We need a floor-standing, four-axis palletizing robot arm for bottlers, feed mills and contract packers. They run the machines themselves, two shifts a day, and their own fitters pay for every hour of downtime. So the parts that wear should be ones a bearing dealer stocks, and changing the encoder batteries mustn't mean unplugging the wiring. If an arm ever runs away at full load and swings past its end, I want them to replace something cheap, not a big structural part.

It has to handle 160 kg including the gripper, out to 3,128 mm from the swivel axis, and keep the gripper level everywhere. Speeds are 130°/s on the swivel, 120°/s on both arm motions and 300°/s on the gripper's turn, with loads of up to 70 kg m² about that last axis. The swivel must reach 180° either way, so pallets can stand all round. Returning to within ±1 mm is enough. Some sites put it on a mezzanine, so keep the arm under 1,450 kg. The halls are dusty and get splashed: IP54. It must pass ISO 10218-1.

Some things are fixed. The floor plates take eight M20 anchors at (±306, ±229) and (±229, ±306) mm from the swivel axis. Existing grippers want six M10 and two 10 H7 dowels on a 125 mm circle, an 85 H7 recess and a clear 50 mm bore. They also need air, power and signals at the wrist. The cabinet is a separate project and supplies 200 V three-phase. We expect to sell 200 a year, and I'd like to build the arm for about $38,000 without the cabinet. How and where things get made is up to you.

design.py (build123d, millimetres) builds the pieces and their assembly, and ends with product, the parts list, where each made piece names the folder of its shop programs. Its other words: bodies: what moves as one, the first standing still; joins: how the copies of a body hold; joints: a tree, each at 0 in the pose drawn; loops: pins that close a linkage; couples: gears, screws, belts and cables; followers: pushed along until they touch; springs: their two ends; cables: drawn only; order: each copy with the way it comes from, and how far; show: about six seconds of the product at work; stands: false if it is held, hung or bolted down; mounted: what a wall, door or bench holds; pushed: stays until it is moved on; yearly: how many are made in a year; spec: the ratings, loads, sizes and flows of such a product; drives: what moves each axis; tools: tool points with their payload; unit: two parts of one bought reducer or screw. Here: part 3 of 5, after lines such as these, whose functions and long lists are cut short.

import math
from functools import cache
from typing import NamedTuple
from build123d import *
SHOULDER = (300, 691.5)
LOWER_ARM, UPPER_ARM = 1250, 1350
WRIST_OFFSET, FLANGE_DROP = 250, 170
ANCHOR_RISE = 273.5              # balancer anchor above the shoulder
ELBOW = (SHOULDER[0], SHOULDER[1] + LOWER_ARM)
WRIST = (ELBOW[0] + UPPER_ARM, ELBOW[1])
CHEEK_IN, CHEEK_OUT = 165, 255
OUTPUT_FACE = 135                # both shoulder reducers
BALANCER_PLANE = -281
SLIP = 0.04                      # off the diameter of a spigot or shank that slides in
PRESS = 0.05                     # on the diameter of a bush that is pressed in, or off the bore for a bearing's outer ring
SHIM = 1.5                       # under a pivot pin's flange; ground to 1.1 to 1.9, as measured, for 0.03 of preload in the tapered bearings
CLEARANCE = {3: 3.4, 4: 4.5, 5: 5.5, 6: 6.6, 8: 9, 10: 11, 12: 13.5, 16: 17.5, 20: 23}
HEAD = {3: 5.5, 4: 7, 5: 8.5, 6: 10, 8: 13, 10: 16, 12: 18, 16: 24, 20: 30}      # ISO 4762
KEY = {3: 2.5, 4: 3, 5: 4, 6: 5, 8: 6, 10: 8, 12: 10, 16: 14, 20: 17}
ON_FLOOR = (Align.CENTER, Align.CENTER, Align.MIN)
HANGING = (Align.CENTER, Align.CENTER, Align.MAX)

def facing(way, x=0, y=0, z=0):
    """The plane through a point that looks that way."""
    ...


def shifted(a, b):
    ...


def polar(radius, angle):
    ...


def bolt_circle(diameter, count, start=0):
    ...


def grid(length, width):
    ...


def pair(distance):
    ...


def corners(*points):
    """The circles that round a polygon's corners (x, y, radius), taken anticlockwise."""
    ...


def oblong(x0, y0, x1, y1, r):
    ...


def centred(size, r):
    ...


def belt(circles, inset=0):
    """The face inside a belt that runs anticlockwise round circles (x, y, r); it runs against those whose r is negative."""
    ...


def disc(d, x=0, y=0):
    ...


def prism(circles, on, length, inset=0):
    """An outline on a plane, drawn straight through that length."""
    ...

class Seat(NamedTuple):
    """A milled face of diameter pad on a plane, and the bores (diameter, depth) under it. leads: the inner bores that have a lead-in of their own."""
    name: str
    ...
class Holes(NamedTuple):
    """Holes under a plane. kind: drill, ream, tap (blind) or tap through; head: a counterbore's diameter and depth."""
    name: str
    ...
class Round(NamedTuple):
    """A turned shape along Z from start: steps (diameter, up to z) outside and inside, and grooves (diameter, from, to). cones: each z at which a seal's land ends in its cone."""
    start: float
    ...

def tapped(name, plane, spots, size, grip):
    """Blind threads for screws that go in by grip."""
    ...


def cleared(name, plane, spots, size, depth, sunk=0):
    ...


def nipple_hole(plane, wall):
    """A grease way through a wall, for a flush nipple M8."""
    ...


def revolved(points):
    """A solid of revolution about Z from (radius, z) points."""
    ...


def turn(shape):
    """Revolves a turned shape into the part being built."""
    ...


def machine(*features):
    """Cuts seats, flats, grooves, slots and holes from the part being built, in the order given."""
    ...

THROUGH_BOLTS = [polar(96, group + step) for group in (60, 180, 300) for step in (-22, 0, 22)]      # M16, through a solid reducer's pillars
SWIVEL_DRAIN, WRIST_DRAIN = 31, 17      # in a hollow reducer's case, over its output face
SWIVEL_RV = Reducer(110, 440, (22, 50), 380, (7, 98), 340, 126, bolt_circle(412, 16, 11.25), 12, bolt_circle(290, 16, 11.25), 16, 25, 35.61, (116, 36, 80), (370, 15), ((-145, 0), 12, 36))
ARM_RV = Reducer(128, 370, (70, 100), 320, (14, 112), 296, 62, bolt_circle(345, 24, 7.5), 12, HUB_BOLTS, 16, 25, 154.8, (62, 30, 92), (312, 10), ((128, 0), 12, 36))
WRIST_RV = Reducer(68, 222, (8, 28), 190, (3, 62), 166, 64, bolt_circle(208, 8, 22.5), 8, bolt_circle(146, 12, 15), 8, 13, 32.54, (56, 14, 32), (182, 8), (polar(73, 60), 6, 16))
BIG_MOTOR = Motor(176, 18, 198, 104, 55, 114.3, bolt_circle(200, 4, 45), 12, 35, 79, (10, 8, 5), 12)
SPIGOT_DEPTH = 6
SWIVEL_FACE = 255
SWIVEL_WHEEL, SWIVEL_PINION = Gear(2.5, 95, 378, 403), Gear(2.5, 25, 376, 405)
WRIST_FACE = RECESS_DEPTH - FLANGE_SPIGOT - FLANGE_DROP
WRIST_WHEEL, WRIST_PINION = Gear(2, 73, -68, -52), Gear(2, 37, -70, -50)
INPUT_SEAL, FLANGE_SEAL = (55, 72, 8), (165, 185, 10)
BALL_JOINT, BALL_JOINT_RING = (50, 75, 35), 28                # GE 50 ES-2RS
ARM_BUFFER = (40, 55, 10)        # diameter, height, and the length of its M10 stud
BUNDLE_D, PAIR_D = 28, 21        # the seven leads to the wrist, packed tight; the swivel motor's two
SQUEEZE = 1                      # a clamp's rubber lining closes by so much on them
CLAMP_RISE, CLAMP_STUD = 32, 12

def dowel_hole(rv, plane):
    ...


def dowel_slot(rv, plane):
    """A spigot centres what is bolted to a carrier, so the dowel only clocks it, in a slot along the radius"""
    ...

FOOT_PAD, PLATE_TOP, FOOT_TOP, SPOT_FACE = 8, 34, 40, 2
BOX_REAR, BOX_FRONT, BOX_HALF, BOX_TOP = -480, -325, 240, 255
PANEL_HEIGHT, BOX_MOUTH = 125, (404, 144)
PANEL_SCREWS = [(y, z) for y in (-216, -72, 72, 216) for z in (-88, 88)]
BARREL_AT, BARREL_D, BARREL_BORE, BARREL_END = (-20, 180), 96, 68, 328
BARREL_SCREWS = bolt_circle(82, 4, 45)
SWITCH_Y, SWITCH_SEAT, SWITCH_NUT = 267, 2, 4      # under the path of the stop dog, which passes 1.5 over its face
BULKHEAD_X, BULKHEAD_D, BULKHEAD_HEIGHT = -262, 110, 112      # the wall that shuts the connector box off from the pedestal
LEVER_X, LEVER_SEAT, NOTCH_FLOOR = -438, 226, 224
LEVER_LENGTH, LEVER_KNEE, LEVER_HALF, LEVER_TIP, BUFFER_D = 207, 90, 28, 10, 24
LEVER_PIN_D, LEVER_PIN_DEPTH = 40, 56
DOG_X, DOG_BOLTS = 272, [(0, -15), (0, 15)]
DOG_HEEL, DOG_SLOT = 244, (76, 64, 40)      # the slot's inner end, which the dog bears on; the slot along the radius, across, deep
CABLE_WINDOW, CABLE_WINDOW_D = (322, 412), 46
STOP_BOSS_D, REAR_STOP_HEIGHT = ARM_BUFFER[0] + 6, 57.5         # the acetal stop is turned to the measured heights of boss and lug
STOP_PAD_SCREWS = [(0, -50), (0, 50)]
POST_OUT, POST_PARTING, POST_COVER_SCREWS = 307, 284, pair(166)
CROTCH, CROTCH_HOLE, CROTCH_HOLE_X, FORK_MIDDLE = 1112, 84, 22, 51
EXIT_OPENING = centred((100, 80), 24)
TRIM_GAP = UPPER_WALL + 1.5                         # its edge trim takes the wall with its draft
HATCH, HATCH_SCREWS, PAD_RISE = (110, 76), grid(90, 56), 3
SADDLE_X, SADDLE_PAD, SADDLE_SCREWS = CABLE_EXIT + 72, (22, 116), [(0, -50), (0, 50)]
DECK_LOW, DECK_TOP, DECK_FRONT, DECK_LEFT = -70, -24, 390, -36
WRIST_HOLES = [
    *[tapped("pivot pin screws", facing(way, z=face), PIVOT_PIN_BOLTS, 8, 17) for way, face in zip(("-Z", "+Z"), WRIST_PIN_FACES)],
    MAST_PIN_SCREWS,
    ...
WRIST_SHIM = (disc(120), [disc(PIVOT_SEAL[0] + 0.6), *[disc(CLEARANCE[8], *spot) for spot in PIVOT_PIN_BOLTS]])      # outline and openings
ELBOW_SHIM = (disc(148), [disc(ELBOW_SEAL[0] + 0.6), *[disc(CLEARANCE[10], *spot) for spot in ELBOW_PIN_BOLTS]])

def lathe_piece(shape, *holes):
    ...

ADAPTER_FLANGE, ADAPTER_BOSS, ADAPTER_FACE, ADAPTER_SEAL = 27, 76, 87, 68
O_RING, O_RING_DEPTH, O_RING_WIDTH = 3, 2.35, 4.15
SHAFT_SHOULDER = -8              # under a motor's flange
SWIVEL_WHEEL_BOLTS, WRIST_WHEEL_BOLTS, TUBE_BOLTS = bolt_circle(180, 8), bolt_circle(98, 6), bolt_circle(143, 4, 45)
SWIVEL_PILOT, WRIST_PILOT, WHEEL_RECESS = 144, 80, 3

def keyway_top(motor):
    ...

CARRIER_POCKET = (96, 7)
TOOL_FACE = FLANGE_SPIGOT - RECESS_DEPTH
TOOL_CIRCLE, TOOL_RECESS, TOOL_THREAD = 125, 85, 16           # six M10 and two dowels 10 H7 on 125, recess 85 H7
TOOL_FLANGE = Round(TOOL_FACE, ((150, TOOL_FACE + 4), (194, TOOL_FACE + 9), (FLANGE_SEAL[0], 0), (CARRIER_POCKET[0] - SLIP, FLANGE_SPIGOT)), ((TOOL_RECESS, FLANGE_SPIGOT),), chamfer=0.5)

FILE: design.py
TOOL_FLANGE_HOLES = [
    cleared("output bolts", facing("-Z", z=TOOL_FACE), WRIST_RV.output_bolts, 8, 1 - TOOL_FACE, sunk=10),
    Holes("tool threads", facing("-Z", z=TOOL_FACE), bolt_circle(TOOL_CIRCLE, 6, 30), 10, TOOL_THREAD, "tap", drilled=1 - TOOL_FACE),
    Holes("tool dowels", facing("-Z", z=TOOL_FACE), pair(TOOL_CIRCLE), 10, 16, "ream"),
    Holes("zero mark", facing("-Z", z=TOOL_FACE + 4), [(93, 0)], 3, 2, "ream")]      # it faces the surround's at zero
TOOL_FLANGE_SLOT = dowel_slot(WRIST_RV, facing("+Z"))
SURROUND_TOP, SURROUND_LOW, SURROUND_FLANGE = WRIST_RV.flange[0], TOOL_FACE + 4, 9
SURROUND_SEAL = -10
SURROUND = Round(SURROUND_LOW, ((208, SURROUND_TOP - SURROUND_FLANGE), (230, SURROUND_TOP)),
                 ((196, SURROUND_LOW + 6), (170, SURROUND_SEAL), (FLANGE_SEAL[1], 2), (WRIST_RV.case_d, SURROUND_TOP)), chamfer=0.5)
SURROUND_HOLES = [cleared("case bolts", facing("-Z", z=SURROUND_LOW), WRIST_RV.case_bolts, 8, SURROUND_TOP - SURROUND_LOW + 1, sunk=SURROUND_TOP - SURROUND_FLANGE - SURROUND_LOW),
                  Holes("zero mark", facing("-Z", z=SURROUND_LOW), [(101, 0)], 3, 4, "ream")]


def make_tool_flange():
    return lathe_piece(TOOL_FLANGE, TOOL_FLANGE_SLOT, *TOOL_FLANGE_HOLES)


def make_flange_surround():
    return lathe_piece(SURROUND, *SURROUND_HOLES)


# ---------------------------------------------------------------- balancer (z = 0 on the elbow axis)
# Two nested springs, 23.6 N/mm together, pull with 4.4 kN upright and 12.6 kN at 100 degrees. Of the 5,550 N m that arm and payload ask at 75 degrees, they take 2,680.
CAN_D, CAN_WALL, CAN_RING_D = 188, 7, 204
CAN_BORE = CAN_D - 2 * CAN_WALL                               # cylinder tube, honed H8 as sold
LID_TOP, CAN_TOP, RING_TOP, CAN_LOW, RING_LOW, CAP_LOW = -92, -104, -722, -730, -756, -772
SPRING_FLOOR, PISTON_HUB, NUT_SEAT, PISTON_LOW, PISTON_TOP = RING_LOW + 4, -165, -143, -126, -111
DRAWBAR_D, BUSH_D, BUSH_LENGTH, DRAWBAR_THREAD = 45, 50, 40, 24

WIPER, BUSH_LOW = (DRAWBAR_D, 53, 4), CAP_LOW + 13        # a ring of grease lies between the two
GUIDE_BORE, GUIDE_FLANGE = 72, 4
GUIDE_KNURL = 0.3                # on the hubs of piston and cap: its crests stand so far up into the acetal guides, whose radius grows by 0.11 when warm and damp
BALANCER_LENGTH = LOWER_ARM - ANCHOR_RISE
EYE_BLOCK, EYE_THICK, EYE_RISE = 124, 50, 65
DRAWBAR_FOOT = EYE_RISE - BALANCER_LENGTH
CAN_BOLTS = bolt_circle(CAN_D, 12, 15)
CAN_LID = Round(CAN_TOP - 3, ((CAN_BORE - 0.6, CAN_TOP), (CAN_D, LID_TOP)), chamfer=2)
# Two jack screws, driven 4 in, hold the piston at the upright length while the balancer is fitted or taken off; in service they are flush inside
CAN_LID_HOLES = [Holes("jack screws", facing("+Z", z=LID_TOP), bolt_circle(144, 2, 38), 12, LID_TOP - CAN_LID.start + 1, "tap through")]
JACK_SCREW = (12, 20)
CAN_RING = Round(RING_LOW, ((CAN_RING_D, RING_TOP),), ((CAN_BORE, CAN_LOW), (CAN_D + 0.6, RING_TOP)))
CAN_RING_HOLES = [tapped("cap screws", facing("-Z", z=RING_LOW), CAN_BOLTS, 8, 14)]
CAN_CAP = Round(CAP_LOW, ((CAN_RING_D, RING_LOW), (CAN_BORE - 2 * SLIP, SPRING_FLOOR), (GUIDE_BORE, BUSH_LOW + BUSH_LENGTH)),
                ((WIPER[1], CAP_LOW + WIPER[2]), (48, BUSH_LOW), (BUSH_D, BUSH_LOW + BUSH_LENGTH)))
CAN_CAP_HOLES = [cleared("screw holes", facing("-Z", z=CAP_LOW), CAN_BOLTS, 8, RING_LOW - CAP_LOW + 1), nipple_hole(facing("-X", -CAN_RING_D / 2, 0, CAP_LOW + 8.5), 78)]
BUSH = Round(0, ((BUSH_D + PRESS, BUSH_LENGTH),), ((DRAWBAR_D + PRESS, BUSH_LENGTH),), chamfer=0.5)      # wrapped: it takes its bore of 45 as it is pressed in, which leaves about 0.08 on the chromed bar
WEAR_BAND = (CAN_BORE - 3.1, CAN_BORE - 0.1, PISTON_LOW + 2.75, PISTON_TOP - 2.75)
PISTON = Round(PISTON_HUB, ((GUIDE_BORE, PISTON_LOW), (CAN_BORE - 1, PISTON_TOP)), ((DRAWBAR_THREAD, NUT_SEAT), (60, PISTON_TOP)), ((WEAR_BAND[0], PISTON_LOW + 2.5, PISTON_TOP - 2.5),))
PISTON_HOLES = [Holes("air ways", facing("+Z", z=NUT_SEAT), bolt_circle(52, 6), 6, NUT_SEAT - PISTON_HUB + 1)]
PISTON_NUT, JAM_NUT = 27, 12                                  # heights
DRAWBAR_TIP, DRAWBAR_NECK = PISTON_TOP, DRAWBAR_FOOT + 22
DRAWBAR = Round(DRAWBAR_FOOT - 25, ((DRAWBAR_THREAD, DRAWBAR_NECK), (DRAWBAR_D - 0.08, PISTON_HUB), (DRAWBAR_THREAD - SLIP, NUT_SEAT - 4.15), (DRAWBAR_THREAD, DRAWBAR_TIP)),
                grooves=((20.8, DRAWBAR_NECK - 4.15, DRAWBAR_NECK), (20.8, NUT_SEAT - 4.15, NUT_SEAT)))
DRAWBAR_THREADS = [(DRAWBAR_THREAD, 2, DRAWBAR.start, DRAWBAR_NECK - 4.15), (DRAWBAR_THREAD, 2, DRAWBAR_TIP, NUT_SEAT)]
DRAWBAR_FLATS = (41, 18)         # for the spanner that holds it while both nuts are tightened: across, long


class Coil(NamedTuple):
    """Of 54SiCr6 wire tempered to 1800 MPa, with ground ends, shot-peened and preset. At full stroke it keeps the coil gaps of EN 13906."""
    wire: float
    outside: float
    coils: float                 # active
    hand: str
    fitted: float


SPRING_PRELOAD = 185
OUTER_SPRING = Coil(16, 170, 12.25, "right", PISTON_LOW - SPRING_FLOOR)
INNER_SPRING = Coil(12, 126, 16.5, "left", OUTER_SPRING.fitted - 2 * GUIDE_FLANGE)
SPRING_SEATS = {"Outer spring": (SPRING_FLOOR, PISTON_LOW), "Inner spring": (SPRING_FLOOR + GUIDE_FLANGE, PISTON_LOW - GUIDE_FLANGE)}
# One at each end: its stem keeps the inner spring straight, and its flange centres the outer one
SPRING_GUIDE = Round(0, ((OUTER_SPRING.outside - 2 * OUTER_SPRING.wire - 2, GUIDE_FLANGE), (INNER_SPRING.outside - 2 * INNER_SPRING.wire - 2, 126)), ((GUIDE_BORE - PRESS, 126),), chamfer=3)

# The eyes lie in XY, with the ball joint at the origin
TOP_EYE = corners((-EYE_BLOCK / 2, LID_TOP, 1), (EYE_BLOCK / 2, LID_TOP, 1), (EYE_BLOCK / 2, EYE_RISE, 6), (-EYE_BLOCK / 2, EYE_RISE, 6))
ROD_EYE_TOP = 68                 # it narrows to this flat, so that its corners pass the turret's rim however it rolls on its ball
ROD_EYE = [(0, 0, EYE_BLOCK / 2), *[(side * ROD_EYE_TOP / 2, EYE_RISE - 14, 14) for side in (1, -1)]]
EYE_SEAT = Seat("ball joint seat", facing("+Z", z=EYE_THICK / 2), BALL_JOINT[1], ((BALL_JOINT[1] - PRESS, (EYE_THICK + BALL_JOINT_RING) / 2), (69, EYE_THICK + 1)))
EYE_OIL_HOLE = nipple_hole(facing("-X", -EYE_BLOCK / 2), (EYE_BLOCK - BALL_JOINT[1]) / 2)
ROD_EYE_THREAD = Holes("drawbar thread", facing("+Y", y=EYE_RISE), [(0, 0)], DRAWBAR_THREAD, 32, "tap through", pitch=2)


def make_can_tube():
    with BuildPart() as tube:
        with BuildSketch(Plane.XY.offset(CAN_LOW)):
            Circle(CAN_D / 2)
            Circle(CAN_BORE / 2, mode=Mode.SUBTRACT)
        extrude(amount=CAN_TOP - CAN_LOW)
    return tube.part


def make_can_lid():
    return lathe_piece(CAN_LID, *CAN_LID_HOLES)


def make_can_ring():
    return lathe_piece(CAN_RING, *CAN_RING_HOLES)


def make_can_cap():
    return lathe_piece(CAN_CAP, *CAN_CAP_HOLES)


def make_drawbar_bush():
    return lathe_piece(BUSH)


def make_piston():
    return lathe_piece(PISTON, *PISTON_HOLES)


def make_drawbar():
    across, length = DRAWBAR_FLATS
    with BuildPart() as bar:
        turn(DRAWBAR)
        with Locations(*[(side * (across / 2 + 5), 0, DRAWBAR_NECK) for side in (1, -1)]):
            Box(10, DRAWBAR_D, length, align=ON_FLOOR, mode=Mode.SUBTRACT)
    return bar.part


def make_spring_guide():
    return lathe_piece(SPRING_GUIDE)


def eye_piece(outline, *holes):
    with BuildPart() as eye:
        with BuildSketch():
            add(belt(outline))
        extrude(amount=EYE_THICK / 2, both=True)
        machine(EYE_SEAT, EYE_OIL_HOLE, *holes)
    return eye.part


def make_top_eye():
    return eye_piece(TOP_EYE)


def make_rod_eye():
    return eye_piece(ROD_EYE, ROD_EYE_THREAD)


def coil_spring(coil):
    with BuildPart() as spring:
        with BuildSketch():
            Circle(coil.outside / 2)
            Circle(coil.outside / 2 - coil.wire, mode=Mode.SUBTRACT)
        extrude(amount=coil.fitted)
    return spring.part


def make_outer_spring():
    return coil_spring(OUTER_SPRING)


def make_inner_spring():
    return coil_spring(INNER_SPRING)


# ---------------------------------------------------------------- stops
# The lever meets the dog 39 degrees off its path. Of the 395 kN at most, 245 go inward onto the slot's end and 310 onto its side; the seat and two M16, class 12.9, keep the dog
# from tipping out. That fixing bears about 500 kN without friction, at 600 MPa on the iron. The dog is pushed home against the slot's end before its screws are tightened
DOG_SIZE = (2 * (DOG_X - DOG_HEEL), DOG_SLOT[1] - 0.1, DOG_SLOT[2] + 30)
DOG = centred(DOG_SIZE, 12)      # its round corners flip the lever over from either side
DOG_HOLES = [cleared("bolt holes", facing("+Z", z=DOG_SIZE[2]), DOG_BOLTS, 16, DOG_SIZE[2] + 1, sunk=17)]
LEVER_THICK = 34
LEVER = [(0, 0, LEVER_HALF), (LEVER_KNEE, 0, LEVER_HALF), (LEVER_LENGTH, 0, LEVER_TIP), (LEVER_KNEE, 0, LEVER_HALF)]
LEVER_BORE = Seat("pivot", facing("+Z", z=LEVER_THICK), LEVER_PIN_D, ((LEVER_PIN_D, LEVER_THICK + 1),))
LEVER_PIN = Round(1 - LEVER_PIN_DEPTH, ((LEVER_PIN_D + PRESS, 0), (LEVER_PIN_D - 0.08, LEVER_THICK + 0.5)))
LEVER_PIN_HOLES = [tapped("end screw", facing("+Z", z=LEVER_PIN.outside[-1][1]), [(0, 0)], 12, 22)]
STOP_PAD_SIZE = (44, 130, 18)
STOP_PAD = centred(STOP_PAD_SIZE, 6)
PAD_WASHER = (6.4, 18, 0, 1.6)                                # ISO 7093
STOP_PAD_HOLES = [Holes("screw holes", facing("+Z", z=STOP_PAD_SIZE[2]), STOP_PAD_SCREWS, CLEARANCE[6], STOP_PAD_SIZE[2] + 1, head=(20, 9 + PAD_WASHER[3]))]
REAR_STOP_BLANK = Round(0, ((STOP_BOSS_D, REAR_STOP_HEIGHT),))
STOP_WASHER = (10.5, 20, 0, 2)                                # ISO 7089
REAR_STOP_HOLES = [Holes("screw hole", facing("+Z", z=REAR_STOP_HEIGHT), [(0, 0)], CLEARANCE[10], REAR_STOP_HEIGHT + 1, head=(21, 12.5 + STOP_WASHER[3]))]


def block_piece(outline, thickness, *holes):
    with BuildPart() as block:
        with BuildSketch():
            add(belt(outline))
        extrude(amount=thickness)
        machine(*holes)
    return block.part


def make_stop_dog():
    return block_piece(DOG, DOG_SIZE[2], *DOG_HOLES)


def make_stop_lever():
    return block_piece(LEVER, LEVER_THICK, LEVER_BORE)


def make_lever_pin():
    return lathe_piece(LEVER_PIN, *LEVER_PIN_HOLES)


def make_stop_pad():
    return block_piece(STOP_PAD, STOP_PAD_SIZE[2], *STOP_PAD_HOLES)


def make_rear_stop():
    return lathe_piece(REAR_STOP_BLANK, *REAR_STOP_HOLES)


# ---------------------------------------------------------------- covers, panels and brackets
class Socket(NamedTuple):
    """A bulkhead housing of the Han series, long side along Y."""
    flange: tuple
    screws: list
    screw: int
    window: tuple
    height: float


HAN_24B = Socket((43, 140), grid(32, 130), 4, (35, 112), 29)
HAN_10B, HAN_6B = Socket((43, 93), grid(32, 83), 4, (35, 68), 29), Socket((43, 80), grid(32, 70), 4, (35, 52), 29)
HAN_3A = Socket((28, 40), [(0, -15), (0, 15)], 3, (20, 20), 24)
AIR_PORT_D = 20.5                # for a bulkhead union, Rc 3/8
PANEL, PANEL_THICK, GASKET_THICK, SHEET = (456, 200), 3, 2, 2
# Seen from behind. The lever pin's boss hangs behind the panel's middle: the tall power sockets stand on either side of it, and the encoders' socket under it
USER, SECOND_POWER, ENCODERS, FIRST_POWER = (-131, 0), (-66, 0), (-1, -15), (64, 0)
PANEL_SOCKETS = [("10B", HAN_10B, USER), ("10B", HAN_10B, ENCODERS), ("24B", HAN_24B, SECOND_POWER), ("24B", HAN_24B, FIRST_POWER)]
AUX_SOCKET, PANEL_AIR = (152, -40), (-180, 20)
BOARD, BOARD_THICK, BOARD_AT, BOARD_HOLES, BOARD_RISE = (84, 62), 1.6, (150, 30), grid(76, 54), 20        # its cells face the panel
BOARD_CORNER, BOARD_PLUG, BOARD_CELLS = 3, (-34, 0), [(-20, 10.5), (-20, -10.5)]                          # the cell holders' plus pins
BATTERY_BOX, BOX_WALL, BOX_POST = (92, 70), 3, 15                                                         # seals the board off
CELL_WINDOW, CELL_COVER_SCREWS = (76, 44), grid(44, 56)                                                   # the cells are changed through it
SEALING_WASHER = (3.2, 7, 0, 1)
BOX_RIM, BOX_LID = 0.8 * GASKET_THICK, BOARD_RISE + BOARD_THICK + BOX_POST
HOLDER_PEGS = [shifted(cell, peg) for cell in BOARD_CELLS for peg in ((2.75, 6), (49.25, -6))]            # Keystone 2460
BARREL_COVER = Round(-4, ((BARREL_BORE - 2, 0), (102, 12)), ((54, 6), (0, 12)), chamfer=2)
BARREL_COVER_HOLES = [cleared("screw holes", facing("+Z", z=12), BARREL_SCREWS, 5, 13, sunk=6)]
POST_COVER, MAKERS_PLATE = (184, 110), (112, 92)
BRACKET_SIDES, BRACKET_TOP, BRACKET_LOW, BRACKET_STEP, BRACKET_REAR, BRACKET_FOOT = (-28, 147), 72, -23, (292, 50), 243, (212, 114)
BRACKET_SOCKETS, BRACKET_SMALL_SOCKET, BRACKET_AIR = [(340, 104), (340, 46)], (340, -4), [(270, 74), (270, 118)]      # forward, right
WRIST_SOCKETS = list(zip(("10B", "10B", "3A"), (HAN_10B, HAN_10B, HAN_3A), (*BRACKET_SOCKETS, BRACKET_SMALL_SOCKET)))
SHELL_DEPTH, SHELL_GLAND, GLAND_LENGTH = 54, 36, 20           # the sealed shells under those sockets
BEND_RADIUS = 2


def socket_openings(socket, at, turned=False):
    """A socket's window (outline), and the spots of its screws."""
    (w, h), (x, y) = socket.window[::-1] if turned else socket.window, at
    return oblong(x - w / 2, y - h / 2, x + w / 2, y + h / 2, 3), [shifted(at, spot[::-1] if turned else spot) for spot in socket.screws]


def sheet_piece(outline, thickness, openings, *holes):
    with BuildPart() as sheet:
        with BuildSketch():
            add(belt(outline))
            add([belt(opening) for opening in openings], mode=Mode.SUBTRACT)
        extrude(amount=thickness)
        machine(*holes)
    return sheet.part


def round_holes(spots, d):
    return [disc(d, *spot) for spot in spots]


PANEL_WINDOWS = [socket_openings(size, at) for _, size, at in PANEL_SOCKETS] + [socket_openings(HAN_6B, AUX_SOCKET, turned=True)]
BOARD_POSTS = [shifted(BOARD_AT, spot) for spot in BOARD_HOLES]
PANEL_OPENINGS = [window for window, _ in PANEL_WINDOWS] + round_holes(PANEL_SCREWS, CLEARANCE[6]) + round_holes([PANEL_AIR], AIR_PORT_D)
PANEL_OPENINGS += [[(*shifted(BOARD_AT, (x, y)), r) for x, y, r in centred(CELL_WINDOW, 5)]]
PANEL_THREADS = [Holes("socket screws", facing("+Z", z=PANEL_THICK), [spot for _, spots in PANEL_WINDOWS for spot in spots], 4, PANEL_THICK + 1, "tap through"),
                 Holes("cover screws", facing("+Z", z=PANEL_THICK), [shifted(BOARD_AT, spot) for spot in CELL_COVER_SCREWS], 4, PANEL_THICK + 1, "tap through"),
                 Holes("board posts", facing("+Z", z=PANEL_THICK), BOARD_POSTS, 3, PANEL_THICK + 1, "tap through")]
HATCH_OPENINGS = [*round_holes(HATCH_SCREWS, CLEARANCE[6]), disc(CLEARANCE[10])]      # the middle one takes a harness clamp
CELL_COVER_OPENINGS = round_holes(CELL_COVER_SCREWS, CLEARANCE[4])
CELL_GASKET_OPENINGS = [centred(CELL_WINDOW, 5), *CELL_COVER_OPENINGS]
GASKET_OPENINGS = [centred(BOX_MOUTH, 20), *round_holes(PANEL_SCREWS, 7)]


def make_connector_panel():
    return sheet_piece(centred(PANEL, 8), PANEL_THICK, PANEL_OPENINGS, *PANEL_THREADS)


def make_panel_gasket():
    return sheet_piece(centred(PANEL, 8), GASKET_THICK, GASKET_OPENINGS)


def make_battery_cover():
    return sheet_piece(centred(BATTERY_BOX, 6), SHEET, CELL_COVER_OPENINGS)


def make_battery_cover_gasket():
    return sheet_piece(centred(BATTERY_BOX, 6), GASKET_THICK, CELL_GASKET_OPENINGS)


def make_post_cover():
    return sheet_piece(centred(POST_COVER, 4), SHEET, round_holes(POST_COVER_SCREWS, CLEARANCE[5]))


def make_hatch_cover():
    return sheet_piece(centred(HATCH, 10), SHEET, HATCH_OPENINGS)


def make_makers_plate():
    return sheet_piece(centred(MAKERS_PLATE, 4), SHEET, [])


def make_elbow_shim():
    return sheet_piece(ELBOW_SHIM[0], SHIM, ELBOW_SHIM[1])


def make_wrist_shim():
    return sheet_piece(WRIST_SHIM[0], SHIM, WRIST_SHIM[1])


def make_barrel_cover():
    return lathe_piece(BARREL_COVER, *BARREL_COVER_HOLES)


# Grommets of sheet rubber, pressed into cast openings; they grip the cables, which get their plugs afterwards
class Lane(NamedTuple):
    """A cable's diameter, and where it lies from the harness's middle: 0 degrees is right, 90 up or back."""
    d: float
    radius: float
    angle: float


GROMMET, FAN, FANNED = 12, 4, 17      # thickness; in the bulkhead the turret's cables lie so much further out, and the wrist's on that radius
WRIST_LANES = {"user": Lane(12, 8, 0), "tool power": Lane(10, 9, 81), "flange encoder": Lane(7, 10.5, 132), "flange power": Lane(10, 3.4, 180),
               "tool encoder": Lane(7, 10.5, 228), "air": Lane(10, 9, 279)}
LANES = {
    "swivel power": Lane(14, 32, 106), "swivel encoder": Lane(7, 31, 74), "lower arm power": Lane(14, 36, 203), "lower arm encoder": Lane(7, 36, 170),
    "upper arm power": Lane(14, 36, 337), "upper arm encoder": Lane(7, 36, 10), "switch": Lane(5, 34, 270), "earth": Lane(5, 11, 180), **WRIST_LANES}
RIBBON_LANES = {"flange power": -29, "flange encoder": -18, "tool encoder": -8.5, "tool power": 2.5, "air": 15, "user": 28.5}      # under the wrist pivot they lie side by side
BULKHEAD_SPOTS = {name: polar(FANNED if name in WRIST_LANES else lane.radius + FAN, 180 - lane.angle) for name, lane in LANES.items()} | {"earth": (0, 0)}
CHEEK_SPOTS = {"power": (0, -7), "encoder": (0, 10)}
BULKHEAD_GROMMET = (disc(BULKHEAD_D + 2 * SQUEEZE), [disc(LANES[name].d, *at) for name, at in BULKHEAD_SPOTS.items()])      # outline and openings
CHEEK_GROMMET = (disc(CABLE_WINDOW_D + SQUEEZE), [disc(LANES[f"upper arm {name}"].d, *at) for name, at in CHEEK_SPOTS.items()])
CROTCH_GROMMET = (disc(CROTCH_HOLE + 2 * SQUEEZE), [disc(BUNDLE_D - SQUEEZE)])
SADDLE_BLOCK = (80, 20)          # the saddle squeezes it onto the cables
SADDLE_TONGUE = (24, 3)          # it stands in the saddle's slot, and takes the cables' pull
SADDLE_HALF = [(SADDLE_BLOCK[0] / 2, -SADDLE_BLOCK[1] / 2, 3), (SADDLE_BLOCK[0] / 2, SADDLE_BLOCK[1] / 2, 3),
               (SADDLE_TONGUE[0] / 2, SADDLE_BLOCK[1] / 2, 0.5), (SADDLE_TONGUE[0] / 2, SADDLE_BLOCK[1] / 2 + SADDLE_TONGUE[1], 1)]
SADDLE_INSERT = (corners(*SADDLE_HALF, *[(-x, y, r) for x, y, r in SADDLE_HALF[::-1]]), [disc(LANES[name].d, across) for name, across in RIBBON_LANES.items()])


def make_grommet(outline, openings):
    return sheet_piece(outline, GROMMET, openings)


def make_battery_board():
    return sheet_piece(centred(BOARD, BOARD_CORNER), BOARD_THICK, round_holes(BOARD_HOLES, 3.2) + round_holes(HOLDER_PEGS, 2.65))


def folded(path, low, high):
    """A strip of sheet from z = low to high, whose left side follows the path's corners."""
    ways = [(Vector(b) - Vector(a)).normalized() for a, b in zip(path, path[1:])]
    inward = [Vector(way.Y, -way.X) * SHEET for way in ways]
    with BuildPart() as strip:
        with BuildSketch(Plane.XY.offset(low)) as section:
            other = [Vector(p) + shift for p, shift in zip(path, [inward[0], *[a + b for a, b in zip(inward, inward[1:])], inward[-1]])]
            Polygon(*other, *path[::-1], align=None)
            for k, (a, b) in enumerate(zip(ways, ways[1:]), 1):
                for corner, outside in ((Vector(path[k]), a.cross(b).Z < 0), (other[k], a.cross(b).Z > 0)):
                    fillet(section.vertices().sort_by_distance(corner)[0], BEND_RADIUS + SHEET * outside)
        extrude(amount=high - low)
    return strip.part


# The saddle's feet stand on y = 0, and the cables run along Z
SADDLE_WIDTH, SADDLE_FOOT, SADDLE_SIDE, SADDLE_TOP = 20, 56, SADDLE_BLOCK[0] / 2 + SHEET, SADDLE_BLOCK[1] - SQUEEZE + SHEET
SADDLE_SLOT = centred((SADDLE_TONGUE[0] + 0.4, GROMMET + 0.2), 0.4)
SADDLE_HOLES = [cleared("screw holes", facing("+Y", y=SHEET), [spot[::-1] for spot in SADDLE_SCREWS], 5, SHEET + 1)]


def make_harness_saddle():
    half = [(SADDLE_SIDE, SADDLE_TOP), (SADDLE_SIDE, SHEET), (SADDLE_FOOT, SHEET)]
    with BuildPart() as saddle:
        add(folded([*[(-x, y) for x, y in half[::-1]], *half], -SADDLE_WIDTH / 2, SADDLE_WIDTH / 2))
        add(prism(SADDLE_SLOT, facing("+Y", y=SADDLE_TOP), -SHEET), mode=Mode.SUBTRACT)
        machine(*SADDLE_HOLES)
    return saddle.part


BRACKET_TOP_PLANE = facing("+Y", y=BRACKET_TOP)
BRACKET_WINDOWS = [socket_openings(size, (x, -z), turned=True) for _, size, (x, z) in WRIST_SOCKETS]
BRACKET_OPENINGS = [window for window, _ in BRACKET_WINDOWS] + round_holes([(x, -z) for x, z in BRACKET_AIR], AIR_PORT_D)
BRACKET_HOLES = [cleared("socket screws", BRACKET_TOP_PLANE, screws, size.screw, SHEET + 1) for (_, size, _), (_, screws) in zip(WRIST_SOCKETS, BRACKET_WINDOWS)]
BRACKET_FIXINGS = [cleared(holes.name, holes.plane.offset(SHEET), holes.spots, 5, SHEET + 1) for holes in WRIST_HOLES[-2:]]


def make_wrist_bracket():
    low, high = BRACKET_SIDES
    with BuildPart() as bracket:
        add(folded([(BRACKET_FOOT[0], DECK_TOP + SHEET), (BRACKET_REAR, DECK_TOP + SHEET), (BRACKET_REAR, BRACKET_TOP),
                    (DECK_FRONT + SHEET, BRACKET_TOP), (DECK_FRONT + SHEET, BRACKET_LOW)], low, high))
        with BuildSketch(facing("+Y", y=DECK_TOP - 1)):
            Polygon((200, -low + 1), (200, -BRACKET_FOOT[1]), (BRACKET_REAR + 10, -BRACKET_FOOT[1]),
                    (BRACKET_REAR + 10, -BRACKET_STEP[1]), (BRACKET_STEP[0], -BRACKET_STEP[1]), (BRACKET_STEP[0], -low + 1), align=None)
        extrude(amount=BRACKET_TOP - DECK_TOP + 2, dir=(0, 1, 0), mode=Mode.SUBTRACT)
        add([prism(opening, BRACKET_TOP_PLANE.offset(-SHEET - 1), SHEET + 2) for opening in BRACKET_OPENINGS], mode=Mode.SUBTRACT)
        machine(*BRACKET_HOLES, *BRACKET_FIXINGS)
    return bracket.part


# ---------------------------------------------------------------- bought pieces
def ring(inside, outside, low, high, chamfer=0):
    return lathe_piece(Round(low, ((outside, high),), ((inside, high),), chamfer=chamfer))


def make_screw(size, length):
    """ISO 4762."""
    with BuildPart() as screw:
        turn(Round(-length, ((size, 0), (HEAD[size], size)), chamfer=min(0.6, size / 10)))
        with BuildSketch(Plane.XY.offset(size)):
            RegularPolygon(KEY[size] / 2, 6, major_radius=False)
        extrude(amount=-0.55 * size, mode=Mode.SUBTRACT)
    return screw.part


def make_floor_anchor():
    """It is drawn down to the mounting face only"""
    return make_screw(20, FOOT_TOP - SPOT_FACE)


def make_grease_plug():
    """DIN 906 M12x1.5; its taper seizes in the thread 7 in."""
    with BuildPart() as plug:
        add(revolved([(0, -7), (5.4, -7), (6, -6.4), (6, 0), (6.1, 3), (0, 3)]))
        add(hexagon(6, -2, 3), mode=Mode.SUBTRACT)
    return plug.part


def make_set_screw(size, length):
    """ISO 4026."""
    with BuildPart() as screw:
        turn(Round(-length, ((size, 0),), chamfer=0.6))
        add(hexagon(size / 2, -0.4 * size, 0), mode=Mode.SUBTRACT)
    return screw.part


def make_dog_screw(size, length, dog, dog_length):
    """ISO 4028."""
    with BuildPart() as screw:
        turn(Round(-length, ((dog, dog_length - length), (size, 0)), chamfer=0.2))
        add(hexagon(size / 2, -0.4 * size, 0), mode=Mode.SUBTRACT)
    return screw.part


def make_dowel(d, length):
    """ISO 2338."""
    return lathe_piece(Round(0, ((d, length),), chamfer=d / 12))


def hexagon(across, low, high):
    with BuildPart() as part:
        with BuildSketch(Plane.XY.offset(low)):
            RegularPolygon(across / 2, 6, major_radius=False)
        extrude(amount=high - low)
    return part.part


def make_grease_nipple():
    with BuildPart() as nipple:
        turn(Round(-7, ((10, 0), (5, 9), (6.5, 12)), chamfer=0.6))
        add(hexagon(11, 0, 4))
    return nipple.part


def make_flush_nipple():
    """DIN 3405 A M8."""
    with BuildPart() as nipple:
        turn(Round(-6, ((8, 0),), chamfer=0.6))
        add(hexagon(9, 0, 3))
        add(revolved([(0, 1), (3, 3), (0, 3)]), mode=Mode.SUBTRACT)
    return nipple.part


def make_nut(thread, across, height):
    with BuildPart() as nut:
        add(hexagon(across, 0, height))
        Cylinder(thread / 2, height, align=ON_FLOOR, mode=Mode.SUBTRACT)
    return nut.part


def make_locknut(bore, outside, width):
    with BuildPart() as nut:
        turn(Round(0, ((outside - 8, 1), (outside, width)), ((bore, width),), chamfer=0.5))
        with PolarLocations(outside / 2, 4):
            Box(5, 6, width, align=ON_FLOOR, mode=Mode.SUBTRACT)
    return nut.part


def make_snap_ring(bore, outside, thickness, gap):
    with BuildPart() as clip:
        with BuildSketch():
            Circle(outside / 2)
            Circle(bore / 2, mode=Mode.SUBTRACT)
            Rectangle(outside, gap, align=(Align.MIN, Align.CENTER), mode=Mode.SUBTRACT)
        extrude(amount=thickness)
    return clip.part


def make_eye_bolt():
    """DIN 580 M20."""
    with BuildPart() as bolt:
        turn(Round(-30, ((20, 0), (40, 11))))
        with Locations((0, 0, 36)):
            Torus(28, 8, rotation=(0, 90, 0))
    return bolt.part


def make_buffer():
    return lathe_piece(Round(-16, ((8, 0), (BUFFER_D, 24)), chamfer=0.6))


def make_key(motor):
    width, height, _ = motor.key
    with BuildPart() as key:
        with BuildSketch(facing("+X", motor.shaft / 2 - motor.key[2], 0, -motor.shaft_length / 2 - 4)):
            SlotOverall(motor.shaft_length - 23, width, rotation=90)
        extrude(amount=height)
    return key.part


def make_o_ring(bore, cord=O_RING):
    with BuildPart() as o_ring:
        Torus((bore + cord) / 2, cord / 2)
    return o_ring.part


def make_lip_seal(bore, outside, width):
    """DIN 3760, open toward +Z."""
    r, wall = bore / 2, min(2.5, (outside - bore) / 7)
    return revolved([(r + 1, 0), (outside / 2 - 0.5, 0), (outside / 2, 0.5), (outside / 2, width - 0.5), (outside / 2 - 0.5, width), (outside / 2 - wall, width), (outside / 2 - wall, wall),
                     (r + 1 + wall, wall), (r + wall, width - 1), (r + 0.6, width - 1), (r - 0.2, width - 2.5), (r - 0.2, width - 3)])


def make_cone(bore, outside, width):
    """A tapered bearing's inner ring with its rollers; its back face is z = 0."""
    r, s = bore / 2, (outside - bore) / 2
    return revolved([(r + 1, 0), (r + 0.45 * s, 0), (r + 0.45 * s, 0.12 * width), (r + 0.85 * s, 0.24 * width), (r + 0.62 * s, 0.93 * width), (r + 0.3 * s, 0.93 * width),
                     (r + 0.3 * s, width), (r + 0.5, width), (r, width - 0.5), (r, 1)])


def make_cup(bore, outside, width):
    r, s = bore / 2 + 0.03, (outside - bore) / 2
    return revolved([(r + 0.85 * s, 0.24 * width), (outside / 2, 0.24 * width), (outside / 2, width - 1), (outside / 2 - 1, width), (r + 0.62 * s, width), (r + 0.62 * s, 0.93 * width)])


def raceway(bore, outside, width, play=0):
    """(radius, z) along the line where a ball bearing's balls meet its outer ring."""
    land, ball = bore / 2 + 0.35 * (outside - bore) + play, min(0.15 * (outside - bore), 0.3 * width)
    return [(land, 0), (land, width / 2 - ball), (land + ball / 3, width / 2 - ball / 2), (land + ball / 3, width / 2 + ball / 2), (land, width / 2 + ball), (land, width)]


def make_inner_ring(bore, outside, width):
    """A ball bearing's inner ring with its balls."""
    r, land = bore / 2, bore / 2 + 0.15 * (outside - bore)
    balls = raceway(bore, outside, width)[1:-1]
    return revolved([(r + 0.6, 0), (land, 0), (land, balls[0][1]), *balls, (land, balls[-1][1]), (land, width), (r + 0.6, width), (r, width - 0.6), (r, 0.6)])


def make_outer_ring(bore, outside, width):
    r = outside / 2
    return revolved([(r - 0.6, 0), (r, 0.6), (r, width - 0.6), (r - 0.6, width), *raceway(bore, outside, width, 0.03)[::-1]])


def make_joint_ball():
    with BuildPart() as ball:
        Sphere(33)
        Cylinder(40, BALL_JOINT[2], mode=Mode.INTERSECT)
        add(lathe_piece(Round(-BALL_JOINT[2] / 2, ((BALL_JOINT[0] + 1.2, -BALL_JOINT[2] / 2 + 0.6), (BALL_JOINT[0], BALL_JOINT[2] / 2)), chamfer=0)), mode=Mode.SUBTRACT)
    return ball.part


def make_joint_ring():
    with BuildPart() as outer:
        turn(Round(-BALL_JOINT_RING / 2, ((BALL_JOINT[1], BALL_JOINT_RING / 2),)))
        Sphere(33.03, mode=Mode.SUBTRACT)
    return outer.part


# Reducers: case, carrier, main bearings, cycloid discs, crankshafts and input gear. Their teeth and lobes are left off
CRANK_ANGLES, PILLAR_ANGLES = (0, 120, 240), (60, 180, 300)
FACE_O_RING = 222                # bore of the ring in a solid reducer's output face
SPUR_RECESS, THROUGH_BOSS = (218, 24), 13.5


def rv_levels(rv):
    """Heights of the first main bearing, the discs and the second main bearing; the bearings' width; their bore."""
    return (*[round(rv.length * f) for f in (0.31, 0.44, 0.72)], round(rv.length * 0.12), round(rv.carrier_d * 0.89))


def rv_groove(rv):
    """Height of the O-ring on the pilot that faces the input."""
    return rv.flange[1] + 4


def rv_threads(rv):
    return tapped("output", facing("-Z"), rv.output_bolts, rv.output_screw, rv.output_grip)


def tube_threads():
    return tapped("tube", facing("-Z"), TUBE_BOLTS, 6, 10)


def rv_drain(rv):
    """A hollow reducer stands upright, and its grease leaves low down, just over its seal."""
    height = SWIVEL_DRAIN if rv is SWIVEL_RV else WRIST_DRAIN
    return Holes("drain", facing("+Y", 0, rv.flange_d / 2, height), [(0, 0)], 12, 12, "tap", pitch=1.5, drilled=(rv.flange_d - rv.carrier_d) / 2 - 2)


def make_reducer_case(rv):
    first, discs, second, width, bore = rv_levels(rv)
    with BuildPart() as case:
        turn(Round(rv.case[0], ((rv.case_d - SLIP, rv.flange[0]), (rv.flange_d, rv.flange[1]), (rv.case_d - SLIP, rv.case[1])),
                   ((rv.seal[0], rv.case[0] + rv.seal[1]), (rv.carrier_d + 8, first - 1), (rv.carrier_d + 0.2, first + width), (rv.carrier_d - 8, second), (rv.carrier_d + 0.2, rv.case[1])),
                   ((rv.case_d - 2 * O_RING_DEPTH, rv_groove(rv), rv_groove(rv) + O_RING_WIDTH),)))
        machine(cleared("flange holes", facing("+Z", z=rv.flange[1]), rv.case_bolts, rv.case_screw, rv.flange[1] - rv.flange[0] + 1))
        if rv is not ARM_RV:
            machine(rv_drain(rv))
    return case.part


def make_output_seal(rv):
    return make_lip_seal(rv.carrier_d, *rv.seal)


def make_reducer_carrier(rv):
    first, discs, second, width, bore = rv_levels(rv)
    radius, crank, _ = rv.cranks
    with BuildPart() as carrier:
        turn(Round(0, ((rv.carrier_d - SLIP, first), (bore, first + width)), ((rv.bore, first + width),)))
        turn(Round(second, ((bore, second + width),), ((rv.bore, second + width),)))
        with Locations(*[(*polar(radius, a), first) for a in PILLAR_ANGLES]):
            Cylinder(0.6 * crank, second - first + 1, align=ON_FLOOR)
        with Locations(*[(*polar(radius, a), SPUR_RECESS[1] - 1 if rv is ARM_RV else first + 2) for a in CRANK_ANGLES]):
            Cylinder(crank / 2, rv.length, align=ON_FLOOR, mode=Mode.SUBTRACT)
        if rv is ARM_RV:
            Cylinder(SPUR_RECESS[0] / 2, SPUR_RECESS[1], align=ON_FLOOR, mode=Mode.SUBTRACT)
            with Locations(*THROUGH_BOLTS):
                Cylinder(THROUGH_BOSS, second + 1, align=ON_FLOOR)
                Cylinder(CLEARANCE[16] / 2, rv.length, align=ON_FLOOR, mode=Mode.SUBTRACT)
            add(ring(FACE_O_RING, FACE_O_RING + 2 * O_RING_WIDTH, 0, O_RING_DEPTH), mode=Mode.SUBTRACT)
        elif rv is WRIST_RV:
            Cylinder(CARRIER_POCKET[0] / 2, CARRIER_POCKET[1], align=ON_FLOOR, mode=Mode.SUBTRACT)
        else:
            machine(tube_threads())
        machine(rv_threads(rv), dowel_hole(rv, facing("-Z")))
    return carrier.part


def make_main_bearing(rv):
    first, discs, second, width, bore = rv_levels(rv)
    return ring(bore, rv.carrier_d + 0.1, 0, width, chamfer=1.5)

def make_cycloid_disc(rv):
    first, discs, second, width, bore = rv_levels(rv)
    radius, crank, _ = rv.cranks
    with BuildPart() as cycloid:
        with BuildSketch():
            Circle(rv.carrier_d / 2 - 4.3)
            Circle(rv.bore / 2 + 2, mode=Mode.SUBTRACT)
            with Locations(*[polar(radius, a) for a in CRANK_ANGLES]):
                Circle(0.7 * crank, mode=Mode.SUBTRACT)
            with Locations(*[polar(radius, a) for a in PILLAR_ANGLES]):
                Circle(0.6 * crank + 2, mode=Mode.SUBTRACT)
            if rv is ARM_RV:
                with Locations(*THROUGH_BOLTS):
                    Circle(THROUGH_BOSS + 2, mode=Mode.SUBTRACT)
        extrude(amount=(second - discs) / 2 - 1)
    return cycloid.part


def make_crankshaft(rv):
    """With its spur gear, and the rollers under the discs."""
    first, discs, second, width, bore = rv_levels(rv)
    _, crank, spur = rv.cranks
    throws = ((crank, discs), (1.4 * crank, second - 1))
    if rv is ARM_RV:
        return lathe_piece(Round(4, ((spur, SPUR_RECESS[1] - 2), *throws, (crank, second + width)), chamfer=0.5))
    return lathe_piece(Round(first + 2, (*throws, (crank, second + width + 1), (spur, rv.length)), chamfer=0.5))


def centre_gear_threads(rv):
    wheel, face, bolts, size = (SWIVEL_WHEEL, SWIVEL_FACE, SWIVEL_WHEEL_BOLTS, 8) if rv is SWIVEL_RV else (WRIST_WHEEL, WRIST_FACE, WRIST_WHEEL_BOLTS, 6)
    return Holes("wheel screws", facing("+Z", z=wheel.low - face), bolts, size, wheel.low - face - rv.length - 1, "tap through")


def make_centre_gear(rv):
    """A hollow reducer's input, with the flange that the centre wheel is screwed to."""
    first, discs, second, width, bore = rv_levels(rv)
    threads = centre_gear_threads(rv)
    face, pilot = threads.plane.origin.Z, SWIVEL_PILOT if rv is SWIVEL_RV else WRIST_PILOT
    gear, flange = 2 * rv.cranks[0] - rv.cranks[2] - 0.2, 2 * threads.spots[0][0] + 2.5 * threads.d
    return lathe_piece(Round(second + width, ((gear, rv.length + 1), (flange, face), (pilot - SLIP, face + WHEEL_RECESS)), ((rv.bore, face + WHEEL_RECESS),), chamfer=0.5), threads)


MOTOR_FACE = OUTPUT_FACE + ARM_RV.flange[1] + ADAPTER_FACE
INPUT_SCREW_SEAT, INPUT_SCREW_HOLE = -100, 12.5      # the seat is flat to the hole, with no chamfer, and so lies under all of the bonded seal's bead (12.7 to 14.4)


def make_input_gear():
    """A solid reducer's sun gear, on the motor's shaft. Its screw goes in with thread locker, to 40 N m: 18 kN, or 200 MPa on the bonded seal's steel ring."""
    tip, sun = OUTPUT_FACE + 4 - MOTOR_FACE, 2 * ARM_RV.cranks[0] - ARM_RV.cranks[2] - 0.2
    with BuildPart() as gear:
        turn(Round(tip, ((sun, tip + 20), (30, -88), (INPUT_SEAL[0], SHAFT_SHOULDER)), ((20, INPUT_SCREW_SEAT), (0, -BIG_MOTOR.shaft_length - 1), (BIG_MOTOR.shaft, SHAFT_SHOULDER))))
        Cylinder(INPUT_SCREW_HOLE / 2, -INPUT_SCREW_SEAT, align=HANGING, mode=Mode.SUBTRACT)
        Box(keyway_top(BIG_MOTOR), BIG_MOTOR.key[0], BIG_MOTOR.shaft_length, align=(Align.MIN, Align.CENTER, Align.MAX), mode=Mode.SUBTRACT)
    return gear.part


# Servo motors: frame, stator, rotor, two bearings, shaft seal, brake and encoder. The sockets look toward -Y
class Plug(NamedTuple):
    """A keyed right-angle plug with a coupling ring; its cable leaves toward +Y."""
    d: float
    thread: float
    height: float
    reach: float


POWER_PLUG, WRIST_POWER_PLUG, ENCODER_PLUG, COUPLING = Plug(56, 50, 92, 40), Plug(42, 30, 92, 36), Plug(26, 18, 40, 22), 10


def motor_plugs(motor):
    return POWER_PLUG if motor is BIG_MOTOR else WRIST_POWER_PLUG, ENCODER_PLUG


def motor_levels(motor):
    """Heights of the winding room (from, to) and of the brake room (from, to); the winding room's diameter; the journals' diameter."""
    return (*[round(motor.length * f) for f in (0.12, 0.7, 0.79, 0.96)], round(motor.square * 0.82), motor.shaft + 6)


def motor_sockets(motor):
    """The flanges of the power socket and the encoder socket."""
    return facing("-Y", 0, -motor.square / 2 - 4, round(motor.length * 0.78)), facing("-Y", 0, -motor.cap_d / 2 - 4, motor.length + 23)


def make_motor_frame(motor):
    front, back, brake, end, room, journal = motor_levels(motor)
    half, channel = motor.square / 2, abs(motor.bolts[0][0]) - 1.15 * motor.screw
    with BuildPart() as frame:
        with BuildSketch():
            RectangleRounded(motor.square, motor.square, 14)
        extrude(amount=motor.length)
        chamfer(frame.edges().group_by(Axis.Z)[-1], 4)
        with BuildSketch(Plane.XY.offset(motor.flange)):
            with Locations(*grid(2 * channel + 60, 2 * channel + 60)):
                RectangleRounded(60, 60, 1.2 * motor.screw)
        extrude(amount=motor.length, mode=Mode.SUBTRACT)
        for turn_by in (0, 90, 180, 270):
            with Locations(Rot(0, 0, turn_by)):
                with Locations(*[(half, y, motor.flange + 8) for y in (-0.4 * half, 0.4 * half)]):
                    Box(4, 8, back - motor.flange - 12, align=ON_FLOOR, mode=Mode.SUBTRACT)
        turn(Round(1 - SPIGOT_DEPTH, ((motor.spigot - SLIP, 0),)))
        turn(Round(motor.length - 1, ((motor.cap_d + 12, motor.length + 8), (motor.cap_d, motor.length + motor.cap_length)), chamfer=5))
        for plane, plug in zip(motor_sockets(motor), motor_plugs(motor)):
            add(prism(centred((plug.d, plug.d), 3), plane.offset(-8), 8))
            add(prism(disc(plug.thread), plane, COUPLING))
        turn_room = Round(-SPIGOT_DEPTH, ((journal + 0.1, front - 18), (2 * journal, front), (room, back), (2 * journal, brake),
                                          (room - 10, end), (journal, motor.length), (motor.cap_d - 10, motor.length + motor.cap_length - 5)), chamfer=0)
        add(lathe_piece(turn_room), mode=Mode.SUBTRACT)
        machine(cleared("flange holes", facing("+Z", z=motor.flange), motor.bolts, motor.screw, motor.flange + 1))
    return frame.part


def rotor_d(motor):
    return round(motor.square * 0.52)


def make_stator(motor):
    front, back, brake, end, room, journal = motor_levels(motor)
    bore = rotor_d(motor) + 1.6
    return lathe_piece(Round(front + 3, ((room - 10, front + 16), (room, back - 16), (room - 10, back - 3)), ((bore + 6, front + 16), (bore, back - 16), (bore + 6, back - 3)), chamfer=2))


def shaft_thread(motor):
    return tapped("end screw", facing("-Z", z=-motor.shaft_length), [(0, 0)], motor.end_screw, 2.5 * motor.end_screw)


def make_rotor(motor):
    front, back, brake, end, room, journal = motor_levels(motor)
    with BuildPart() as rotor:
        turn(Round(-motor.shaft_length, ((motor.shaft - 0.02, SHAFT_SHOULDER), (journal, front), (journal + 8, front + 16), (rotor_d(motor), back - 16), (journal + 8, back),
                                         (journal, brake), (journal - 6, end), (10, motor.length + 26)), chamfer=0.5))
        add(make_key(motor), mode=Mode.SUBTRACT)
        machine(shaft_thread(motor))
    return rotor.part


def make_motor_bearing(motor):
    journal = motor_levels(motor)[-1]
    return ring(journal + 0.06, 2 * journal, 0, 12, chamfer=1)


def make_motor_seal(motor):
    journal = motor_levels(motor)[-1]
    return make_lip_seal(journal, 2 * journal, 5)


def make_brake(motor):
    front, back, brake, end, room, journal = motor_levels(motor)
    return lathe_piece(Round(brake, ((room - 12, end - 10), (room - 34, end - 6), (room - 12, end - 1)), ((journal + 6, end - 10), (journal - 5.8, end - 6), (journal + 6, end - 1))))


def make_encoder(motor):
    return lathe_piece(Round(motor.length, ((motor.cap_d - 30, motor.length + 6), (motor.cap_d - 44, motor.length + 34)), ((10.2, motor.length + 27), (0, motor.length + 34))))


def make_motor_plug(size):
    with BuildPart() as plug:
        turn(Round(0, ((size.d, 26), (size.d - 8, size.height + size.d / 2 - 4)), ((size.thread, COUPLING), (0, size.height + size.d / 2 - 4))))
        add(prism(disc(size.d - 11), facing("+Y", z=size.height), size.reach))
    return plug.part


def make_socket(socket):
    (w, h), (inner_w, inner_h) = socket.flange, socket.window
    with BuildPart() as housing:
        with BuildSketch():
            RectangleRounded(w, h, 4)
            with Locations(*socket.screws):
                Circle(CLEARANCE[socket.screw] / 2, mode=Mode.SUBTRACT)
        extrude(amount=4)
        with BuildSketch():
            RectangleRounded(w - 2, inner_h + 3, 5)
        extrude(amount=socket.height)
        with BuildSketch(Plane.XY.offset(socket.height)):
            RectangleRounded(w - 8, inner_h - 3, 3)
        extrude(amount=-12, mode=Mode.SUBTRACT)
        with BuildSketch():
            RectangleRounded(inner_w - 2, inner_h - 2, 3)
        extrude(amount=-14)
        with Locations((0, 0, 10)):
            Box(w + 8, inner_h / 2, 12, align=ON_FLOOR)      # the locking lever's pivots, and its bow
        with BuildSketch(Plane.XZ):
            with Locations((0, socket.height / 2 + 16)):
                RectangleRounded(w + 8, socket.height + 4, 4)
                RectangleRounded(w + 2, socket.height - 4, 1, mode=Mode.SUBTRACT)
            with Locations((0, 22)):
                Rectangle(2 * w, 22, align=(Align.CENTER, Align.MAX), mode=Mode.SUBTRACT)
        extrude(amount=5, both=True)
    return housing.part


AIR_THREAD = (16.662, 1.337)     # Rc 3/8, ISO 7-1


def make_air_port():
    with BuildPart() as port:
        turn(Round(-22, ((14, -12), (20, 0)), chamfer=0.6))
        add(hexagon(24, 0, 18))
        add(lathe_piece(Round(-22, ((8, 6), (AIR_THREAD[0], 18)), chamfer=0)), mode=Mode.SUBTRACT)
    return port.part


def make_switch():
    """M12 x 1, IEC 60947-5-2."""
    return lathe_piece(Round(-34, ((9, -28), (12, SWITCH_NUT + 0.5)), chamfer=0.5))


def shell_threads(socket):
    return tapped("socket screws", facing("-Z"), socket.screws, socket.screw, 10)


def gland_mouth(socket):
    """Where the cable leaves a back shell."""
    return facing("+Y", 0, socket.flange[1] / 2 + GLAND_LENGTH, SHELL_GLAND)


def make_back_shell(socket):
    """It shuts the wiring side of a socket in, and its gland grips the cable."""
    bore = min(socket.window[0] / 2.8, 12.4)
    with BuildPart() as shell:
        add(prism(centred(socket.flange, 4), Plane.XY, SHELL_DEPTH))
        add(prism(disc(bore + 10), gland_mouth(socket), -GLAND_LENGTH - 1))
        add(prism(centred(socket.window, 3), Plane.XY, SHELL_DEPTH - 3), mode=Mode.SUBTRACT)
        add(prism(disc(bore), gland_mouth(socket), -GLAND_LENGTH - socket.flange[1] / 2), mode=Mode.SUBTRACT)
        machine(shell_threads(socket))
    return shell.part


def make_harness_clamp(bundle):
    """A hinged, rubber-lined ring on a stud; the cables run along X."""
    bore = bundle - SQUEEZE
    with BuildPart() as clamp:
        turn(Round(-CLAMP_STUD, ((10, 0),), chamfer=0.6))
        add(hexagon(16, 0, CLAMP_RISE - bore / 2 - 2))
        add(facing("+X", z=CLAMP_RISE) * ring(bore, bore + 10, -10, 10, chamfer=1))
    return clamp.part


def make_exit_grommet():
    """A strip of edge trim, whose lips lie on both faces of the wall."""
    lip, thick = 5, 2.5
    with BuildPart() as trim:
        add(prism(EXIT_OPENING, Plane.XY, TRIM_GAP))
        add([prism(EXIT_OPENING, Plane.XY.offset(z), thick, inset=-lip) for z in (-thick, TRIM_GAP)])
        add(prism(EXIT_OPENING, Plane.XY.offset(-thick), TRIM_GAP + 2 * thick, inset=thick), mode=Mode.SUBTRACT)
    return trim.part


def make_cable_tie(bundle):
    """The cables run along Z."""
    with BuildPart() as tie:
        add(ring(bundle - SQUEEZE, bundle + 2, -2.4, 2.4))
        with Locations((bundle / 2 + 3, 0)):
            Box(5, 7, 7.5)
    return tie.part


def make_arm_buffer():
    d, height, stud = ARM_BUFFER
    with BuildPart() as buffer:
        with BuildSketch(Plane.XZ):
            with BuildLine():
                Polyline((0, height), (0, -stud), (4.4, -stud), (5, 0.6 - stud), (5, 0), (d / 2, 0), (d / 2, height - d / 2))
                RadiusArc((d / 2, height - d / 2), (0, height), -d / 2)
            make_face()
        revolve(axis=Axis.Z)
    return buffer.part


def make_hexagon_spacer(length, stud):
    with BuildPart() as post:
        add(hexagon(5.5, 0, length))
        Cylinder(1.5, stud, align=HANGING)
        with Locations((0, 0, length)):
            Cylinder(1.5, 6, align=HANGING, mode=Mode.SUBTRACT)
    return post.part


def make_battery_box():
    with BuildPart() as box:
        add(prism(centred(BATTERY_BOX, 6), Plane.XY.offset(BOX_RIM), BOX_LID + BOX_WALL - BOX_RIM))
        add(prism(centred(BATTERY_BOX, 6), Plane.XY, BOX_LID, inset=BOX_WALL), mode=Mode.SUBTRACT)
        with BuildSketch(Plane.XY.offset(BOX_LID)):
            add([belt(hole) for hole in round_holes(BOARD_HOLES, CLEARANCE[3]) + round_holes([BOARD_PLUG], 12)])
        extrude(amount=BOX_WALL, mode=Mode.SUBTRACT)
    return box.part


def make_battery_box_gasket():
    return sheet_piece(centred(BATTERY_BOX, 6), GASKET_THICK, [centred(BOARD, BOARD_CORNER)])


def make_gland():
    """M12 x 1.5."""
    with BuildPart() as gland:
        add(revolved([(0, -8), (6, -8), (6, 5.5), (8.4, 5.5), (8.4, 16), (6, 22), (0, 22)]))
        add(hexagon(15, 0, 3.5))
        Cylinder(3.25, 50, mode=Mode.SUBTRACT)
    return gland.part


# ---------------------------------------------------------------- where the links stand
FLOOR = Rot(0, 0, -90)
SIDE = Plane((0, 0, 0), x_dir=(0, -1, 0), z_dir=(-1, 0, 0)).location
AT_SHOULDER, AT_ELBOW, AT_WRIST = (SIDE * Pos(*pivot) for pivot in (SHOULDER, ELBOW, WRIST))
AT_SWIVEL = FLOOR * Pos(0, 0, SWIVEL_FACE)
AT_FLANGE = AT_WRIST * facing("+Y", WRIST_OFFSET, WRIST_FACE).location
AT_CAN = AT_ELBOW * facing("+Y", z=BALANCER_PLANE).location
AT_LEVER = FLOOR * Pos(LEVER_X, 0, LEVER_SEAT)
AT_PANEL = FLOOR * facing("-X", BOX_REAR, 0, PANEL_HEIGHT).location * Pos(0, 0, 0.8 * GASKET_THICK)
AT_BOARD = AT_PANEL * Pos(*BOARD_AT, -BOARD_RISE - BOARD_THICK)
AT_BRACKET = AT_WRIST * BRACKET_TOP_PLANE.location
AT_BULKHEAD = FLOOR * facing("+X", BULKHEAD_X + 2, 0, BULKHEAD_HEIGHT).location
AT_CHEEKS = {"upper arm": SIDE * Pos(*CABLE_WINDOW, CHEEK_IN + 2), "lower arm": SIDE * Pos(*CABLE_WINDOW, -CHEEK_IN - 2) * Rot(0, 180, 0)}
AT_CROTCH = AT_SHOULDER * facing("+Y", CROTCH_HOLE_X, CROTCH - GROMMET - 2, FORK_MIDDLE).location
